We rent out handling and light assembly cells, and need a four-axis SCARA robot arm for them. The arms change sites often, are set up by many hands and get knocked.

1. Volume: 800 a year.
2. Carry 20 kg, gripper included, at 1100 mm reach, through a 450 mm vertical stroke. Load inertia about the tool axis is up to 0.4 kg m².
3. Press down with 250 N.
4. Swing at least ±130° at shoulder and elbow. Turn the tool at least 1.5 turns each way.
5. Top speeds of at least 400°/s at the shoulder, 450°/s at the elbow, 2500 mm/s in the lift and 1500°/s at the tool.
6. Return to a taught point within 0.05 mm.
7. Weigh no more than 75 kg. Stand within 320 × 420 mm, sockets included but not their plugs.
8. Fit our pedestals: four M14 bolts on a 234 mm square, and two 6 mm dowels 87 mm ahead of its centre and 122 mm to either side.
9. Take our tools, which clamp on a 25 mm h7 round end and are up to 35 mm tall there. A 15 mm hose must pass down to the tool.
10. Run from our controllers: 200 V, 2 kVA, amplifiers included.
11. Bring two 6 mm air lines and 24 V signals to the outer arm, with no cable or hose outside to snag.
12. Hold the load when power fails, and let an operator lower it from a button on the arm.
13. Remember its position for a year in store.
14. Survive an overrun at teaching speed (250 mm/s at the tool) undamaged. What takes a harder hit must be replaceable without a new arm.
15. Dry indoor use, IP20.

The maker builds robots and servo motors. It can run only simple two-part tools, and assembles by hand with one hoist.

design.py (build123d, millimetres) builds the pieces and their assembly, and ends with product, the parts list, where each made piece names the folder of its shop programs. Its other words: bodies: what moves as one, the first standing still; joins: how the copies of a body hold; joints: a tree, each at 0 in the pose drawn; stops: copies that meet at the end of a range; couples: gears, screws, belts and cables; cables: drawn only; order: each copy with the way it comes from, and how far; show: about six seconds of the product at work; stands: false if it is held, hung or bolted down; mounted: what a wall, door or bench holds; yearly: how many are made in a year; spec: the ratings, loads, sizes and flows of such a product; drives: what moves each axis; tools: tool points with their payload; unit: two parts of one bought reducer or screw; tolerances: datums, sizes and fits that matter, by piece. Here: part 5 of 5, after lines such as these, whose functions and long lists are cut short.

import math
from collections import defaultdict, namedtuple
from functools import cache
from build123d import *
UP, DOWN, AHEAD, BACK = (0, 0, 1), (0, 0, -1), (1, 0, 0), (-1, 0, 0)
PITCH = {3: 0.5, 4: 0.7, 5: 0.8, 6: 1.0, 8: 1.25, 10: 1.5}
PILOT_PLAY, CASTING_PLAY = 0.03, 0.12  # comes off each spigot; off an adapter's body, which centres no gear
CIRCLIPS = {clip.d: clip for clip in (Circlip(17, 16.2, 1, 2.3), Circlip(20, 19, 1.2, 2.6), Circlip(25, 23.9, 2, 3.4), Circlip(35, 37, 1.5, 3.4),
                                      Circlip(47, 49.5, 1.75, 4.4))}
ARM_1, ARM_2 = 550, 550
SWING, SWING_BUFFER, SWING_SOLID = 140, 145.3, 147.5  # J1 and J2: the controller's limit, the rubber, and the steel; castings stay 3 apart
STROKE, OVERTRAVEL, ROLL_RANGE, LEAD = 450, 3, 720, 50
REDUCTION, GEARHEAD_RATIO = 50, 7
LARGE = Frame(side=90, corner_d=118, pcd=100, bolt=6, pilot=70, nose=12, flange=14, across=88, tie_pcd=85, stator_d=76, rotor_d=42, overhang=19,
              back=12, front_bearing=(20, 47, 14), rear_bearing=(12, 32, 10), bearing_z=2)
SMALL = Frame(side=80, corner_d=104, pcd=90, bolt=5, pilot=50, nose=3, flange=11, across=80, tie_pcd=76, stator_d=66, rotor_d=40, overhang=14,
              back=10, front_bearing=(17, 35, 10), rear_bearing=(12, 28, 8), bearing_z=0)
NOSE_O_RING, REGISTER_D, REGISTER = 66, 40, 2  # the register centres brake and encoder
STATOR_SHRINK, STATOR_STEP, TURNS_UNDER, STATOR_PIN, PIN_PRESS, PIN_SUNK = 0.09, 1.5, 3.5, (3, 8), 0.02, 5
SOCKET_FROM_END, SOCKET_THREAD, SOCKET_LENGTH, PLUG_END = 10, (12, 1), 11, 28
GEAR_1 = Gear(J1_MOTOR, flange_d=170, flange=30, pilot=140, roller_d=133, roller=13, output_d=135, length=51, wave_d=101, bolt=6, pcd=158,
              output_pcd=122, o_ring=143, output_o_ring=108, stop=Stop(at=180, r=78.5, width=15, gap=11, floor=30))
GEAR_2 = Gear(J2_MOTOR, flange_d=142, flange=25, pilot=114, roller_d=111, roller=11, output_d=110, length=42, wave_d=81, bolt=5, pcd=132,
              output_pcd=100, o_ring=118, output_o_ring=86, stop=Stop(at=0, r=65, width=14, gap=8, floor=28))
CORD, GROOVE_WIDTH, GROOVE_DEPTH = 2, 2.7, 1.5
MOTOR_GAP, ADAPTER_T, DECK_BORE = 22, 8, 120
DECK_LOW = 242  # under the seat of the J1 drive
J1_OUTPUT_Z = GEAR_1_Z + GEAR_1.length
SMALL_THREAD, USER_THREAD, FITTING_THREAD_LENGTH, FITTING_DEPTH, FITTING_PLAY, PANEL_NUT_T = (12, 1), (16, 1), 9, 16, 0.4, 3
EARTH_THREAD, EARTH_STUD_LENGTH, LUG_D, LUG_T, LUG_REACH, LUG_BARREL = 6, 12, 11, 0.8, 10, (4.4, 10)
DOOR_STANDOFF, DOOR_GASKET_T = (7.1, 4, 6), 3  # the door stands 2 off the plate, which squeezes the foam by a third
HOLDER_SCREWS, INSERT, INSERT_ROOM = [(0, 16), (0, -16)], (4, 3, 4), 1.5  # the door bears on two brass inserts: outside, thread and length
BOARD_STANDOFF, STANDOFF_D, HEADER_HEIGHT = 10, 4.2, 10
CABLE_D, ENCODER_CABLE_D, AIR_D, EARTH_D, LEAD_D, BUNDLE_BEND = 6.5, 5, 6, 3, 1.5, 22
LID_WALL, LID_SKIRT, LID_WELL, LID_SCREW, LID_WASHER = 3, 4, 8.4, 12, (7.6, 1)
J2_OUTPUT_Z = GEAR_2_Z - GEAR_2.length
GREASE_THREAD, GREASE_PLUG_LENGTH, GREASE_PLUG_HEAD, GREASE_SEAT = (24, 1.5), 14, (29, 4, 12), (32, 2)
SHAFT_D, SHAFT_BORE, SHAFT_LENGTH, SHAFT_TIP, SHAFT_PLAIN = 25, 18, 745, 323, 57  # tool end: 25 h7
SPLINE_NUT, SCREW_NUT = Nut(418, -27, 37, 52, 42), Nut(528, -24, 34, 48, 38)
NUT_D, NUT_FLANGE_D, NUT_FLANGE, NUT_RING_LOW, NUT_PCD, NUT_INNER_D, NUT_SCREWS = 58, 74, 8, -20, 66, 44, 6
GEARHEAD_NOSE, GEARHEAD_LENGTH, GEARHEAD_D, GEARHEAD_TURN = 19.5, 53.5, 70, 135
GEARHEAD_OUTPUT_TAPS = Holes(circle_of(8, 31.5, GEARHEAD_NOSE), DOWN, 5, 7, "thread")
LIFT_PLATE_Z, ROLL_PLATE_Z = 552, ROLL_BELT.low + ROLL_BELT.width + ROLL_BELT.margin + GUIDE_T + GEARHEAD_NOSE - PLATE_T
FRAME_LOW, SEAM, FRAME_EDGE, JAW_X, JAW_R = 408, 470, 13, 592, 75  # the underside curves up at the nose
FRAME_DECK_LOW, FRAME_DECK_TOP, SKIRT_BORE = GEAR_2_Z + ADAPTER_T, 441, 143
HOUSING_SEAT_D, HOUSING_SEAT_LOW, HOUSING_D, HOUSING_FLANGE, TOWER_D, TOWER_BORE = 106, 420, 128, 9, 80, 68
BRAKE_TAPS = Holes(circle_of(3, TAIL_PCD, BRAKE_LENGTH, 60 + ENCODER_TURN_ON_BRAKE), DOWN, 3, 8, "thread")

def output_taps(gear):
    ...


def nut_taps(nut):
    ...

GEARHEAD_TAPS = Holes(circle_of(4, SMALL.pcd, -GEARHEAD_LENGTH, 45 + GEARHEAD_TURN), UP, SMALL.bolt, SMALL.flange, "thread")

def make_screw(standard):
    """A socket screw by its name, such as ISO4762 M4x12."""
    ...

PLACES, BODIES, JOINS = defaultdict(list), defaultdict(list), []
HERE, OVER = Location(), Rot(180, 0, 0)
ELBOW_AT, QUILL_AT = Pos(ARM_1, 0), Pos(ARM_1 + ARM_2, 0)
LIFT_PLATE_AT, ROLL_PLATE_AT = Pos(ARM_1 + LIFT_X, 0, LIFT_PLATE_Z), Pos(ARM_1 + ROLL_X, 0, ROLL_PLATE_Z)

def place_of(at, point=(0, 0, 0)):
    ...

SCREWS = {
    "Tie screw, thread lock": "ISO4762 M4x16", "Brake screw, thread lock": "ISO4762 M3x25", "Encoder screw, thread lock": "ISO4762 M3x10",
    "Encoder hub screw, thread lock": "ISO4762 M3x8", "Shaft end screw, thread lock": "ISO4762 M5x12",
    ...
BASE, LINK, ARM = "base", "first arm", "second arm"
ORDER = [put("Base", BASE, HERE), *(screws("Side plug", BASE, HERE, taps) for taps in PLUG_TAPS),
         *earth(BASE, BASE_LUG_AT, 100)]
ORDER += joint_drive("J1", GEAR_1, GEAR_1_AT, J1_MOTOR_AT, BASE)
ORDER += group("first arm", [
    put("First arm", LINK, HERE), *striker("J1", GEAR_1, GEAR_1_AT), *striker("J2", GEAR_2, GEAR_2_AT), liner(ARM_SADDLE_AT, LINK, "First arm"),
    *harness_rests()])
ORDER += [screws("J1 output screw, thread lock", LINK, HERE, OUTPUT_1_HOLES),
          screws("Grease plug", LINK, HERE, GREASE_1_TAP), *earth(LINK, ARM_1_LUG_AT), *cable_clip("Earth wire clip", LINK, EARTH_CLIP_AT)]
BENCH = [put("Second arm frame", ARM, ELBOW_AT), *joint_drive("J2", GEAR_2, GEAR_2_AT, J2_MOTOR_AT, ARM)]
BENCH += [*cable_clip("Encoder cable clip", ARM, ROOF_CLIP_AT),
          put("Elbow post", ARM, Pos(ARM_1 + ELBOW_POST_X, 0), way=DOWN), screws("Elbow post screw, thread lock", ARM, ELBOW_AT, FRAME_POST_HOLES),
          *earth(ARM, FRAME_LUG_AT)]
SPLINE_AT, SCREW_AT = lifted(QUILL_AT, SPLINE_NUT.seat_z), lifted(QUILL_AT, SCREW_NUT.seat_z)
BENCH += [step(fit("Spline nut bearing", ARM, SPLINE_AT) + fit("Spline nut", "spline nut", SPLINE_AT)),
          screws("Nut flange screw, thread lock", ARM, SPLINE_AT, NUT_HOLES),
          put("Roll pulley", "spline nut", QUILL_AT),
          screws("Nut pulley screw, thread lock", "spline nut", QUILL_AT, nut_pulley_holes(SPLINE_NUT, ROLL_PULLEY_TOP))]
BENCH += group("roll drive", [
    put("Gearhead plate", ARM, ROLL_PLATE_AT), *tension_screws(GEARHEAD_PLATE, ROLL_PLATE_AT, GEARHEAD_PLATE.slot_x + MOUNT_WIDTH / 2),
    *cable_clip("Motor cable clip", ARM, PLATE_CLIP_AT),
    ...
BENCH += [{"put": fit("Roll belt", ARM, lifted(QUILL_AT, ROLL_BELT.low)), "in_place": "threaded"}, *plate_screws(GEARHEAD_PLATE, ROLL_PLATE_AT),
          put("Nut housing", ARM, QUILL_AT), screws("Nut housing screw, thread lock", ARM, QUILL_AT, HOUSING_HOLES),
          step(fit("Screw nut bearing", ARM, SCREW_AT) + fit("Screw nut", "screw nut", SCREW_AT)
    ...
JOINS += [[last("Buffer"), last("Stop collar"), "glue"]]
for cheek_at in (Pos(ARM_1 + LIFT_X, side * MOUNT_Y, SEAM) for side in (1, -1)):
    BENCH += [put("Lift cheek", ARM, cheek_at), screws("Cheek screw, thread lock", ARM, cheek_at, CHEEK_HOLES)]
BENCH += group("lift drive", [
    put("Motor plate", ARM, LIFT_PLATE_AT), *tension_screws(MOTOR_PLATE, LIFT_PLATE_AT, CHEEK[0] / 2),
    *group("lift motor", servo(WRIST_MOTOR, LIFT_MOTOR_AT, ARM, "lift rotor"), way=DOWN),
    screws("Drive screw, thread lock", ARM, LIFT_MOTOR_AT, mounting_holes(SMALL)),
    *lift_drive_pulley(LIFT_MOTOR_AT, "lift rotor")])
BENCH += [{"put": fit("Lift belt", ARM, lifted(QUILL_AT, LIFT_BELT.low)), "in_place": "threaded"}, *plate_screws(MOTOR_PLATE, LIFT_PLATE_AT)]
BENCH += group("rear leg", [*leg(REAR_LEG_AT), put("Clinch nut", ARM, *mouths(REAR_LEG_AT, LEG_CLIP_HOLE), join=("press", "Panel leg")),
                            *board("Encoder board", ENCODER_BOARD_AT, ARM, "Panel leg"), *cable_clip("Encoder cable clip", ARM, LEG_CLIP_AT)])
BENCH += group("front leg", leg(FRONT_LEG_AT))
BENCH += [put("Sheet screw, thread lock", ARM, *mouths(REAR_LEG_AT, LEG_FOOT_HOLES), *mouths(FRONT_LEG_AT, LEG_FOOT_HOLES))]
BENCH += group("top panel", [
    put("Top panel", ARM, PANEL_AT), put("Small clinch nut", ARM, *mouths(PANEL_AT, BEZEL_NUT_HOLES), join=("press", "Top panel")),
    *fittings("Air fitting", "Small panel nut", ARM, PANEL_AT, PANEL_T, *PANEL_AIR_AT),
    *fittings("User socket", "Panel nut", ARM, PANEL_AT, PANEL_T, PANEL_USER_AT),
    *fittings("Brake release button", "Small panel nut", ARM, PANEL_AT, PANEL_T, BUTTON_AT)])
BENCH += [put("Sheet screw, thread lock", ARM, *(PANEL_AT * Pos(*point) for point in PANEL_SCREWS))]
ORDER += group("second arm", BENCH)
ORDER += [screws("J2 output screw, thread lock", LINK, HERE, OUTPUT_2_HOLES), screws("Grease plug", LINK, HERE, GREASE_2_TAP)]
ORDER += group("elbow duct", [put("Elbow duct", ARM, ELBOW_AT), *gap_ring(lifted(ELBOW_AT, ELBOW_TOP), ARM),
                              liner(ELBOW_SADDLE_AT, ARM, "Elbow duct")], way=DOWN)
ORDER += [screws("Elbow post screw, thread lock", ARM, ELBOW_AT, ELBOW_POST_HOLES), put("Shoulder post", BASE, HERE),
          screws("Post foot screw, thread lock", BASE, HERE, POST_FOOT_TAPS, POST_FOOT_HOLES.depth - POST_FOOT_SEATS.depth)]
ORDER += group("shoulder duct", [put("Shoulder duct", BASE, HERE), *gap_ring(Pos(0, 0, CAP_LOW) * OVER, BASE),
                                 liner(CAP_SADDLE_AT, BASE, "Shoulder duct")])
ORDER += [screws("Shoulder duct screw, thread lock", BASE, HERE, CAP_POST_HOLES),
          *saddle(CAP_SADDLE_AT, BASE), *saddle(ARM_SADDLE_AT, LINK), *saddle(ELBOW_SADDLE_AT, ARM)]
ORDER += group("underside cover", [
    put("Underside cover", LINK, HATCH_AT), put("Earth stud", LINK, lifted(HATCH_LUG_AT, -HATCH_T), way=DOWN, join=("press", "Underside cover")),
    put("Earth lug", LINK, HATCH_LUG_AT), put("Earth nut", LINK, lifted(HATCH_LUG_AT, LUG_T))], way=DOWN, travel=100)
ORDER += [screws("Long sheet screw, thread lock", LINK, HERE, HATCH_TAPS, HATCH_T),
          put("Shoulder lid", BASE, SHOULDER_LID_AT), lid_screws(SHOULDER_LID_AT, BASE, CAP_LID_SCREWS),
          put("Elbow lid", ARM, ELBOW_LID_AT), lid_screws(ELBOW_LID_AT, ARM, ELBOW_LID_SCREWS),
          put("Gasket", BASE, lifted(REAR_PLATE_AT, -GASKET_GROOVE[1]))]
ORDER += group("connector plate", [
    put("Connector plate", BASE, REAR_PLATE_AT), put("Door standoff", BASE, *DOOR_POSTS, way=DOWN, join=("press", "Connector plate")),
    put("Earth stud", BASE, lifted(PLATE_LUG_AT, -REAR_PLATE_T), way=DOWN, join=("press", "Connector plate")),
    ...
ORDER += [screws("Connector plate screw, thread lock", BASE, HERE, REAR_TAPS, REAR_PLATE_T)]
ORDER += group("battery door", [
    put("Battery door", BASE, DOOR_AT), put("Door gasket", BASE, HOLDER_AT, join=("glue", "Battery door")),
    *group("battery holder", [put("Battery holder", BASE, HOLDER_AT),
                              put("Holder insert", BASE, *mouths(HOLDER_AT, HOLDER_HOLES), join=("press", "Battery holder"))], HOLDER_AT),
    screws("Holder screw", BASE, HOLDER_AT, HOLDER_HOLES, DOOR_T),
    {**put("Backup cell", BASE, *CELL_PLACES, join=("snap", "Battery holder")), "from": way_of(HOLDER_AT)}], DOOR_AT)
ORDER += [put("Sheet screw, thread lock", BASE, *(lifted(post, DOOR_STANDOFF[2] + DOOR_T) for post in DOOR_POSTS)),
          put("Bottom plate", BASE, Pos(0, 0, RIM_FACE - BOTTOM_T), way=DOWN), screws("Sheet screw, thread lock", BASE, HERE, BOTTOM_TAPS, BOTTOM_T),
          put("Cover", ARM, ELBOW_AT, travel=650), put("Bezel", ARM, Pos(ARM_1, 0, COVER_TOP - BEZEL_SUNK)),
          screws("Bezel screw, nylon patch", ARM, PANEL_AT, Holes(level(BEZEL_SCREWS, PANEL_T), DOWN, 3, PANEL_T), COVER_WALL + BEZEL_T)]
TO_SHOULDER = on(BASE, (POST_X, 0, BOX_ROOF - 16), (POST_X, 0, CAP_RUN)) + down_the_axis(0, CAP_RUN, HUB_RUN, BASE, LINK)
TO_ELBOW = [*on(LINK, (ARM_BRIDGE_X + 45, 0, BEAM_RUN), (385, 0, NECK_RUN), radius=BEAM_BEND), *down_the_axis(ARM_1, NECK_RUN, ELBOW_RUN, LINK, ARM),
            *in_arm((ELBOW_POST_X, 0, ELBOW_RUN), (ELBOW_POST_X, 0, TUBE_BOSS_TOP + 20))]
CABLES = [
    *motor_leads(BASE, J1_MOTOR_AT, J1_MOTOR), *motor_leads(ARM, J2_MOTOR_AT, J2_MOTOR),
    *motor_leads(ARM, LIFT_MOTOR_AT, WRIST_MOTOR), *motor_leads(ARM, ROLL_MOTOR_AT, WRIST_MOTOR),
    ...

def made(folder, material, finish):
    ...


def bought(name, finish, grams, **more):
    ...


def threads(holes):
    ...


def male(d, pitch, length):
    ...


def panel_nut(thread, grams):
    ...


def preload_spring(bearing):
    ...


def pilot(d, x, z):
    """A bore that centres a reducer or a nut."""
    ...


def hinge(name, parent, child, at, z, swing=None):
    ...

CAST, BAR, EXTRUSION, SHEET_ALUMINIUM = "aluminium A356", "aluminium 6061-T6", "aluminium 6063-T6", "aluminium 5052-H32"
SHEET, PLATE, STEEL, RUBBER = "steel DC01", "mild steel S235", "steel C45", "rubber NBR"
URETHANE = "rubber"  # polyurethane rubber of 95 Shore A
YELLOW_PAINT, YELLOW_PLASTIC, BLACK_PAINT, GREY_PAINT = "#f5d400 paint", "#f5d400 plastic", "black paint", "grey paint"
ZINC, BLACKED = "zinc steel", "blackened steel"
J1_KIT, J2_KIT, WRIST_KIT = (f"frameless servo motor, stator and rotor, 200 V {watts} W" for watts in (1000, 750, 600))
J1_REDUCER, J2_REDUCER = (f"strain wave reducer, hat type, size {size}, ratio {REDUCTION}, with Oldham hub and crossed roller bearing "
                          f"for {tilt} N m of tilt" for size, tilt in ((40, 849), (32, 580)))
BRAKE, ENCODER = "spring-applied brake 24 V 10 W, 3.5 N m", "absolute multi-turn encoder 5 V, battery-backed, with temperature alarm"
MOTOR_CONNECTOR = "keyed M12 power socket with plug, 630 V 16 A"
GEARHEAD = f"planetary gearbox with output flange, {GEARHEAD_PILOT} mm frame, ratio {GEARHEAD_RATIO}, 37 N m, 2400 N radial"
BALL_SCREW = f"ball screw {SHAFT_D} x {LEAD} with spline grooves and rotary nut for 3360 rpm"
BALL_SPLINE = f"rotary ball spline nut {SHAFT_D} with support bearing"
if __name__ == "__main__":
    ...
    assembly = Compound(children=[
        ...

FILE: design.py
        *[at * make_screw(SCREWS["Cheek screw, thread lock"]) for at in PLACES["Cheek screw, thread lock"]],  # Cheek screw, thread lock
        *[at * make_screw(SCREWS["Connector plate screw, thread lock"])
          for at in PLACES["Connector plate screw, thread lock"]],  # Connector plate screw, thread lock
        *[at * make_screw(SCREWS["Side plug"]) for at in PLACES["Side plug"]],  # Side plug
        *[at * make_screw(SCREWS["Nut flange screw, thread lock"])
          for at in PLACES["Nut flange screw, thread lock"]],  # Nut flange screw, thread lock
        *[at * make_screw(SCREWS["Nut pulley screw, thread lock"])
          for at in PLACES["Nut pulley screw, thread lock"]],  # Nut pulley screw, thread lock
        *[at * make_screw(SCREWS["Nut housing screw, thread lock"])
          for at in PLACES["Nut housing screw, thread lock"]],  # Nut housing screw, thread lock
        *[at * make_screw(SCREWS["Drive screw, thread lock"]) for at in PLACES["Drive screw, thread lock"]],  # Drive screw, thread lock
        *[at * make_screw(SCREWS["Roll motor screw, thread lock"])
          for at in PLACES["Roll motor screw, thread lock"]],  # Roll motor screw, thread lock
        *[at * make_screw(SCREWS["Gearhead screw, thread lock"]) for at in PLACES["Gearhead screw, thread lock"]],  # Gearhead screw, thread lock
        *[at * make_screw(SCREWS["Roll pulley screw, thread lock"])
          for at in PLACES["Roll pulley screw, thread lock"]],  # Roll pulley screw, thread lock
        *[at * make_screw(SCREWS["Plate screw, thread lock"]) for at in PLACES["Plate screw, thread lock"]],  # Plate screw, thread lock
        *[at * make_screw(SCREWS["Tension screw"]) for at in PLACES["Tension screw"]],  # Tension screw
        *[at * make_screw(SCREWS["Collar screw, thread lock"]) for at in PLACES["Collar screw, thread lock"]],  # Collar screw, thread lock
        *[at * make_screw(SCREWS["Post foot screw, thread lock"]) for at in PLACES["Post foot screw, thread lock"]],  # Post foot screw, thread lock
        *[at * make_screw(SCREWS["Shoulder duct screw, thread lock"])
          for at in PLACES["Shoulder duct screw, thread lock"]],  # Shoulder duct screw, thread lock
        *[at * make_screw(SCREWS["Elbow post screw, thread lock"])
          for at in PLACES["Elbow post screw, thread lock"]],  # Elbow post screw, thread lock
        *[at * make_screw(SCREWS["Ring screw, thread lock"]) for at in PLACES["Ring screw, thread lock"]],  # Ring screw, thread lock
        *[at * make_screw(SCREWS["Sheet screw, thread lock"]) for at in PLACES["Sheet screw, thread lock"]],  # Sheet screw, thread lock
        *[at * make_screw(SCREWS["Long sheet screw, thread lock"])
          for at in PLACES["Long sheet screw, thread lock"]],  # Long sheet screw, thread lock
        *[at * make_screw(SCREWS["Board screw, thread lock"]) for at in PLACES["Board screw, thread lock"]],  # Board screw, thread lock
        *[at * make_screw(SCREWS["Earth screw"]) for at in PLACES["Earth screw"]],  # Earth screw
        *[at * make_screw(SCREWS["Bezel screw, nylon patch"]) for at in PLACES["Bezel screw, nylon patch"]],  # Bezel screw, nylon patch
    ])

product = {
    "name": "Four-axis SCARA robot arm, 20 kg, 1100 mm",
    "yearly": 800,
    "pieces": {
        "Base": made("base", CAST, BLACK_PAINT),
        "Shoulder post": made("shoulder_post", CAST, BLACK_PAINT),
        "Shoulder duct": made("shoulder_duct", CAST, BLACK_PAINT),
        "Shoulder lid": made("shoulder_lid", "ABS", "black plastic"),
        "First arm": made("first_arm", CAST, YELLOW_PAINT),
        "Underside cover": made("underside_cover", SHEET_ALUMINIUM, YELLOW_PAINT),
        "Elbow duct": made("elbow_duct", CAST, YELLOW_PAINT),
        "Elbow lid": made("elbow_lid", "ABS", YELLOW_PLASTIC),
        "Elbow post": made("elbow_post", BAR, YELLOW_PAINT),
        "Gap ring": made("gap_ring", "acetal (POM)", "black plastic"),
        "Second arm frame": made("frame", CAST, YELLOW_PAINT),
        "Cover": made("cover", "ABS", YELLOW_PLASTIC),
        "Top panel": made("top_panel", SHEET_ALUMINIUM, GREY_PAINT),
        "Bezel": made("bezel", SHEET_ALUMINIUM, GREY_PAINT),
        "Panel leg": made("panel_leg", SHEET, ZINC),
        "Harness saddle": made("saddle", SHEET, ZINC),
        "Saddle liner": made("saddle_liner", RUBBER, "black rubber"),
        "Harness mat": made("harness_mat", RUBBER, "black rubber"),
        "Harness pad": made("harness_pad", RUBBER, "black rubber"),
        "Bottom plate": made("bottom_plate", SHEET, BLACK_PAINT),
        "Connector plate": made("connector_plate", PLATE, BLACK_PAINT),
        "Gasket": made("gasket", RUBBER, "black rubber"),
        "Battery door": made("battery_door", SHEET, BLACK_PAINT),
        "Door gasket": made("door_gasket", "foam", "black rubber"),
        "Backup board": made("backup_board", "FR4", "green plastic"),
        "Encoder board": made("encoder_board", "FR4", "green plastic"),
        "Large front shield": made("large_front_shield", BAR, "aluminium"),
        "Large rear shield": made("large_rear_shield", BAR, "aluminium"),
        "Small front shield": made("small_front_shield", BAR, "aluminium"),
        "Small rear shield": made("small_rear_shield", BAR, "aluminium"),
        "J1 motor housing": made("j1_motor_housing", EXTRUSION, "aluminium"),
        "J1 motor shaft": made("j1_motor_shaft", STEEL, "steel"),
        "J2 motor housing": made("j2_motor_housing", EXTRUSION, "aluminium"),
        "J2 motor shaft": made("j2_motor_shaft", STEEL, "steel"),
        "Wrist motor housing": made("wrist_motor_housing", EXTRUSION, "aluminium"),
        "Wrist motor shaft": made("wrist_motor_shaft", STEEL, "steel"),
        "J1 motor adapter": made("j1_adapter", BAR, "black anodised aluminium"),
        "J1 stop block": made("j1_stop_block", STEEL, BLACKED),
        "J1 striker": made("j1_striker", STEEL, BLACKED),
        "J2 motor adapter": made("j2_adapter", BAR, "aluminium"),
        "J2 stop block": made("j2_stop_block", STEEL, BLACKED),
        "J2 striker": made("j2_striker", STEEL, BLACKED),
        "Hub washer": made("hub_washer", PLATE, BLACKED),
        "Stop buffer": made("stop_buffer", URETHANE, "black rubber"),
        "Nut housing": made("nut_housing", BAR, "aluminium"),
        "Motor plate": made("motor_plate", PLATE, ZINC),
        "Gearhead plate": made("gearhead_plate", PLATE, ZINC),
        "Lift cheek": made("lift_cheek", BAR, "aluminium"),
        "Lift pulley": made("lift_pulley", BAR, "aluminium"),
        "Lift drive pulley": made("lift_drive_pulley", BAR, "aluminium"),
        "Roll pulley": made("roll_pulley", BAR, "aluminium"),
        "Roll drive pulley": made("roll_drive_pulley", BAR, "aluminium"),
        "Belt guide": made("belt_guide", SHEET, ZINC),
        "Roll belt guide": made("roll_belt_guide", SHEET, ZINC),
        "Pulley end plate": made("pulley_end_plate", PLATE, ZINC),
        "Stop collar": made("stop_collar", STEEL, "nickel"),
        "Buffer": made("buffer", RUBBER, "black rubber"),
        "J1 stator": bought(J1_KIT, "copper", 1850),
        "J1 rotor": bought(J1_KIT, "steel", 640),
        "J2 stator": bought(J2_KIT, "copper", 1450),
        "J2 rotor": bought(J2_KIT, "steel", 480),
        "Wrist stator": bought(WRIST_KIT, "copper", 700),
        "Wrist rotor": bought(WRIST_KIT, "steel", 280),
        "Bearing 6204 inner ring": {"bought": "BEARING 6204"},
        "Bearing 6204 outer ring": {"bought": "BEARING 6204"},
        "Bearing 6201 inner ring": {"bought": "BEARING 6201"},
        "Bearing 6201 outer ring": {"bought": "BEARING 6201"},
        "Large preload spring": preload_spring(LARGE.rear_bearing),
        "Bearing 6003 inner ring": {"bought": "BEARING 6003"},
        "Bearing 6003 outer ring": {"bought": "BEARING 6003"},
        "Bearing 6001 inner ring": {"bought": "BEARING 6001"},
        "Bearing 6001 outer ring": {"bought": "BEARING 6001"},
        "Small preload spring": preload_spring(SMALL.rear_bearing),
        "Brake": bought(BRAKE, "blackened steel", 380, threads=threads(BRAKE_TAPS)),
        "Brake disc": bought(BRAKE, "steel", 45),
        "Encoder": bought(ENCODER, "red plastic", 70),
        "Encoder disc": bought("code disc 36 mm on a hub for an 8 mm shaft with a flat", "steel", 15),
        "Motor socket": bought(MOTOR_CONNECTOR, "nickel", 12, threads=male(*SOCKET_THREAD, 5)),
        "Motor plug": bought(MOTOR_CONNECTOR, "black plastic", 15),
        "Key": bought("parallel key DIN 6885 A 5 x 5 x 14", "steel", 3),
        **{f"Retaining ring {clip.d}": bought(f"retaining ring DIN {471 if clip.groove_d < clip.d else 472}, {clip.d} x {clip.t}", BLACKED,
                                              round(0.022 * clip.groove_d * clip.width * clip.t, 1), material="spring steel",
                                              flexible=clip.groove_d > clip.d)
           for clip in CIRCLIPS.values()},
        "J1 flexspline": bought(J1_REDUCER, "steel", 2000),
        "J1 crossed rollers": bought(J1_REDUCER, "steel", 250),
        "J1 circular spline": bought(J1_REDUCER, "steel", 2000, threads=threads(output_taps(GEAR_1))),
        "J1 wave generator": bought(J1_REDUCER, "steel", 850),
        "J1 flange O-ring": {"bought": f"ORING {GEAR_1.o_ring}x{CORD}"},
        "J1 output O-ring": {"bought": f"ORING {GEAR_1.output_o_ring}x{CORD}"},
        "J2 flexspline": bought(J2_REDUCER, "steel", 1130),
        "J2 crossed rollers": bought(J2_REDUCER, "steel", 140),
        "J2 circular spline": bought(J2_REDUCER, "steel", 1150, threads=threads(output_taps(GEAR_2))),
        "J2 wave generator": bought(J2_REDUCER, "steel", 520),
        "J2 flange O-ring": {"bought": f"ORING {GEAR_2.o_ring}x{CORD}"},
        "J2 output O-ring": {"bought": f"ORING {GEAR_2.output_o_ring}x{CORD}"},
        "Motor O-ring": {"bought": f"ORING {NOSE_O_RING}x{CORD}"},
        "Lip seal": bought("radial lip seal DIN 3760 A 20 x 35 x 7", "black rubber", 8, material="rubber NBR"),
        "Stator pin": {"bought": f"ISO2338 {STATOR_PIN[0]}x{STATOR_PIN[1]}"},
        "Grease plug": bought("screw plug DIN 908, M24 x 1.5, with captive NBR seal", ZINC, 52, threads=male(*GREASE_THREAD, GREASE_PLUG_LENGTH)),
        "Ball screw spline shaft": bought(BALL_SCREW, "steel", 1300),
        "Screw nut": bought(BALL_SCREW, "steel", 520, threads=threads(nut_taps(SCREW_NUT))),
        "Screw nut bearing": bought(BALL_SCREW, "steel", 260),
        "Spline nut": bought(BALL_SPLINE, "steel", 680, threads=threads(nut_taps(SPLINE_NUT))),
        "Spline nut bearing": bought(BALL_SPLINE, "steel", 260),
        "Gearhead case": bought(GEARHEAD, "aluminium", 850, threads=threads(GEARHEAD_TAPS)),
        "Gearhead carrier": bought(GEARHEAD, "steel", 570, threads=threads(GEARHEAD_OUTPUT_TAPS)),
        "Gearhead sun": bought(GEARHEAD, "steel", 80),
        "Lift belt": bought("toothed belt HTD 390-5M-15, polyurethane with steel cords", "black rubber", 21, material="rubber"),
        "Roll belt": bought("toothed belt HTD 825-5M-25, polyurethane with steel cords", "black rubber", 70, material="rubber"),
        "Lid screw with spring washer": bought("cap screw to ISO 4762, M4 x 12, with captive conical spring washer", BLACKED, 2,
                                               threads=male(4, PITCH[4], LID_SCREW - LID_WASHER[1])),
        "Plate washer": {"bought": "ISO7089 M5"},
        "Standoff": {"bought": f"STANDOFF M3x{BOARD_STANDOFF}"},
        "Door standoff": {"bought": f"STANDOFF M{DOOR_STANDOFF[1]}x{DOOR_STANDOFF[2]}"},
        "Clinch nut": {"bought": "CLINCH M4"},
        "Small clinch nut": {"bought": "CLINCH M3"},
        "Tension lock nut": {"bought": "ISO4035 M4"},
        "Earth stud": {"bought": f"STUD M{EARTH_THREAD}x{EARTH_STUD_LENGTH}"},
        "Earth nut": {"bought": f"ISO4032 M{EARTH_THREAD}"},
        "Earth lug": bought("toothed ring terminal M6, bent, for two wires of 1.5 mm2", "nickel", 2),
        "Grommet": bought("grommet edging for 2 mm sheet", "black rubber", 4, material="rubber"),
        **{name: bought(f"nylon P-clip for a {d} mm cable", "black plastic", 1, material="PA6")
           for name, d in (("Motor cable clip", CABLE_D), ("Encoder cable clip", ENCODER_CABLE_D), ("Earth wire clip", EARTH_D))},
        "Holder insert": {"bought": f"INSERT M{INSERT[1]}x{INSERT[2]}"},
        "Air fitting": bought("bulkhead push-in fitting for 6 mm tube", "nickel", 10, threads=male(*SMALL_THREAD, FITTING_THREAD_LENGTH)),
        "User socket": bought("panel socket, 12 poles, 30 V 1.5 A", "nickel", 18, threads=male(*USER_THREAD, FITTING_THREAD_LENGTH)),
        "Brake release button": bought("flush push button, 24 V 2 A", "nickel", 10, threads=male(*SMALL_THREAD, FITTING_THREAD_LENGTH)),
        "Small panel nut": panel_nut(SMALL_THREAD, 2),
        "Panel nut": panel_nut(USER_THREAD, 3),
        "Power socket": bought("flanged socket, 36 mm shell, 17 poles, 250 V 23 A", "aluminium", 90),
        "Signal socket": bought("flanged socket, 28 mm shell, 12 poles, 50 V 5 A", "aluminium", 50),
        "Battery holder": bought("holder for four AA cells, with leads and two bores for M3 inserts", "black plastic", 20, material="PP"),
        "Backup cell": {"bought": "CELL AA"},
        **{name: {"bought": standard} for name, standard in SCREWS.items()},
    },
    "bodies": dict(BODIES),
    "joins": JOINS,
    "joints": [
        hinge("J1", BASE, LINK, HERE, J1_OUTPUT_Z, SWING),
        hinge("J2", LINK, ARM, ELBOW_AT, J2_OUTPUT_Z, SWING),
        hinge("J4", ARM, "spline nut", QUILL_AT, SPLINE_NUT.seat_z, ROLL_RANGE),
        {"name": "J3", "type": "slide", "on": "spline nut", "moves": "shaft", "at": place_of(SPLINE_AT), "axis": UP,
         "range": [-STROKE - OVERTRAVEL, OVERTRAVEL]},  # from buffer to buffer; the controller keeps to the stroke between 0 and -450
        hinge("J1 rotor", BASE, "J1 rotor", HERE, DECK_LOW),
        hinge("J2 rotor", ARM, "J2 rotor", ELBOW_AT, SEAM),
        hinge("screw nut", ARM, "screw nut", QUILL_AT, SCREW_NUT.seat_z),
        hinge("lift rotor", ARM, "lift rotor", LIFT_PLATE_AT, LIFT_PLATE_Z),
        hinge("roll output", ARM, "roll output", ROLL_PLATE_AT, ROLL_PLATE_Z),
        hinge("roll rotor", ARM, "roll rotor", ROLL_PLATE_AT, ROLL_PLATE_Z + GEARHEAD_LENGTH),
    ],
    # The controller's safety-rated limits brake J1, J2 and J3 short of their buffers, and on loss of power the amplifiers short the windings;
    # J4 has no stop. The J1 and J2 buffers take an arm at teaching speed. Five times the drives' peak torque, 25 kN at J1 and 19 at J2, presses
    # a striker on its land with 115 and 102 MPa, where the casting yields at 165; a block's four screws hold 760 and 440 N m by friction,
    # and 59 and 42 kN in shear. Block and striker are changed after a crash. When the lift's brake is released, the shorted winding slows
    # the load's fall onto the buffer; a retaining ring backs each collar.
    "stops": [{"joint": "J3", "at": OVERTRAVEL, "between": ["Buffer-2", "Spline nut-1"]},
              {"joint": "J3", "at": -STROKE - OVERTRAVEL, "between": ["Stop collar-1", "Buffer-1"]}],
    "couples": [
        {"follows": "J1 rotor", "drive": "J1", "ratio": REDUCTION + 1, "between": ["J1 wave generator-1", "J1 circular spline-1"], "unit": True},
        {"follows": "J2 rotor", "drive": "J2", "ratio": -REDUCTION - 1, "between": ["J2 wave generator-1", "J2 circular spline-1"], "unit": True},
        # The screw nut also turns with J4, degree for degree, which keeps the shaft from climbing
        {"follows": "screw nut", "drive": "J3", "ratio": -360 / LEAD, "between": ["Screw nut-1", "Ball screw spline shaft-1"], "unit": True},
        {"follows": "lift rotor", "drive": "screw nut", "between": ["Lift drive pulley-1", "Lift pulley-1"], "belt": "Lift belt-1"},
        {"follows": "roll output", "drive": "J4", "between": ["Roll drive pulley-1", "Roll pulley-1"], "belt": "Roll belt-1"},
        {"follows": "roll rotor", "drive": "roll output", "ratio": GEARHEAD_RATIO, "between": ["Gearhead sun-1", "Gearhead carrier-1"], "unit": True},
    ],
    # At the joint, from 3.2, 2.4, 1.9 and 1.9 N m rated at the motors. At 2800 mm/s the screw nut turns at 3360 rpm: it is ordered for that.
    # Combined moves are derated: the controller's load model keeps the tilt of the J1 and J2 bearings within their ratings. With 20 kg at full
    # reach, J1's is 460 + 23.6 a + 3.5 w1^2 + 2.0 (w1 + w2)^2 N m of 849, for the lift's a in m/s2 and the swings w in rad/s. So the lift has
    # 15 m/s2 up to 120 deg/s of J1 (838 N m), 10 at 300 deg/s (847) and 2.5 at 440 (843); J2 is slowed where it adds more.
    "drives": [
        {"joint": "J1", "by": ["J1 stator-1", "J1 rotor-1"], "rated": 130, "peak": 390, "speed": 440},
        {"joint": "J2", "by": ["J2 stator-1", "J2 rotor-1"], "rated": 95, "peak": 250, "speed": 500},
        {"joint": "J3", "by": ["Wrist stator-2", "Wrist rotor-2"], "rated": 320, "peak": 900, "speed": 2800, "brake": True, "with": "J4"},
        {"joint": "J4", "by": ["Wrist stator-1", "Wrist rotor-1"], "rated": 20, "peak": 42, "speed": 1700, "brake": True},
    ],
    "tools": [{"on": "Ball screw spline shaft-1", "at": place_of(QUILL_AT, (0, 0, SHAFT_TIP)), "payload_kg": 20}],
    "tolerances": {
        "First arm": {"general": "ISO 2768-mK", "datums": [[GEAR_1.output_d / 2 - 2, 0, J1_OUTPUT_Z], [GEAR_1.output_d / 2, 0, J1_OUTPUT_Z - 1]],
                      "features": [pilot(GEAR_1.output_d, 0, J1_OUTPUT_Z - 1), pilot(GEAR_2.output_d, ARM_1, J2_OUTPUT_Z + 1)]},
        "Second arm frame": {"general": "ISO 2768-mK", "datums": [[GEAR_2.pcd / 2, 0, FRAME_DECK_LOW], [DECK_BORE / 2, 0, FRAME_DECK_LOW + 3]],
                             "features": [pilot(HOUSING_SEAT_D, ARM_2, SEAM - 2), pilot(NUT_D, ARM_2, SPLINE_NUT.seat_z - 3)]},
        **{f"{joint} motor adapter": {"general": "ISO 2768-fH", "datums": [[gear.pcd / 2, 0, 0], [(gear.pilot - PILOT_PLAY) / 2, 0, 1]],
                                      "features": [{**pilot(LARGE.pilot, 0, -MOTOR_GAP / 2), "position": 0.04}]}
           for joint, gear in (("J1", GEAR_1), ("J2", GEAR_2))},
    },
    # Supply rails; the amplifiers, their fuses, the brake outputs and the two-channel stop circuit that cuts them are in the controller:
    #   motors, 200 V three-phase, one amplifier each, through the power socket: J1 5 A (15 A peak), J2 4.1 A (11 A), lift and roll 3.8 A (11 A);
    #     a black cable to each motor's plug: four loose ETFE cores of 0.75 mm2, 1.5 across, in a braided screen and sleeve, which bear twist
    #   brakes, 24 V 0.85 A, through the power socket: one more pair of cores in the lift and the roll cable (the six lie 4.5 across),
    #     which branches off to the brake's plug
    #   encoders, 5 V 0.6 A, through the signal socket and the backup board's fuse: a green cable to the J1 encoder, and the green trunk to the
    #     encoder board, which feeds the J2, lift and roll encoders; each has its serial pair to the controller, which carries its temperature
    #     alarm too; the headers latch, and no two on a board have the same number of poles
    #   encoder backup, 6 V 0.2 mA from four cells: two leads to the backup board's second fuse, then in the green cables
    #   brake release button, 24 V input of the controller: two leads to the encoder board, then in the trunk
    #   user lines, 24 V 1.5 A, in the grey cable, and two blue air tubes, from the connector plate to the top panel
    #   earth, 1.5 mm2: from the power socket to the plate's stud, and on to a screw each in base, first arm and second arm frame,
    #     and to the underside cover's stud; and in each motor's cable to its housing
    "cables": CABLES,
    "order": ORDER,
    "show": [
        {"move": {"J1": -55, "J2": -50, "J4": 105}, "seconds": 1.2},
        {"move": {"J3": -290}, "seconds": 0.6},
        {"move": {"J3": -20}, "seconds": 0.6},
        {"move": {"J1": 20, "J2": 105, "J4": -305}, "seconds": 1.5},
        {"move": {"J3": -290}, "seconds": 0.6},
        {"move": {"J3": 0}, "seconds": 0.6},
        {"move": {"J1": 0, "J2": 0, "J4": 0}, "seconds": 1},
    ],
    "stands": False,
    "mounted": ["Base-1"],
    # The watts are the controller's 2 kVA. The loads are the drives' peak torques, the rated push, and the rated load as it is lifted.
    "spec": {"grams": 64000, "volts": 200, "watts": 2000, "ip": 20,
             "loads": [{"joint": "J1", "newton_metres": 390}, {"joint": "J2", "newton_metres": 250},
                       *({"on": "Ball screw spline shaft-1", "newtons": newtons, "way": way, "at": place_of(QUILL_AT, (0, 0, SHAFT_TIP))}
                         for newtons, way in ((250, UP), (500, DOWN)))]},
}
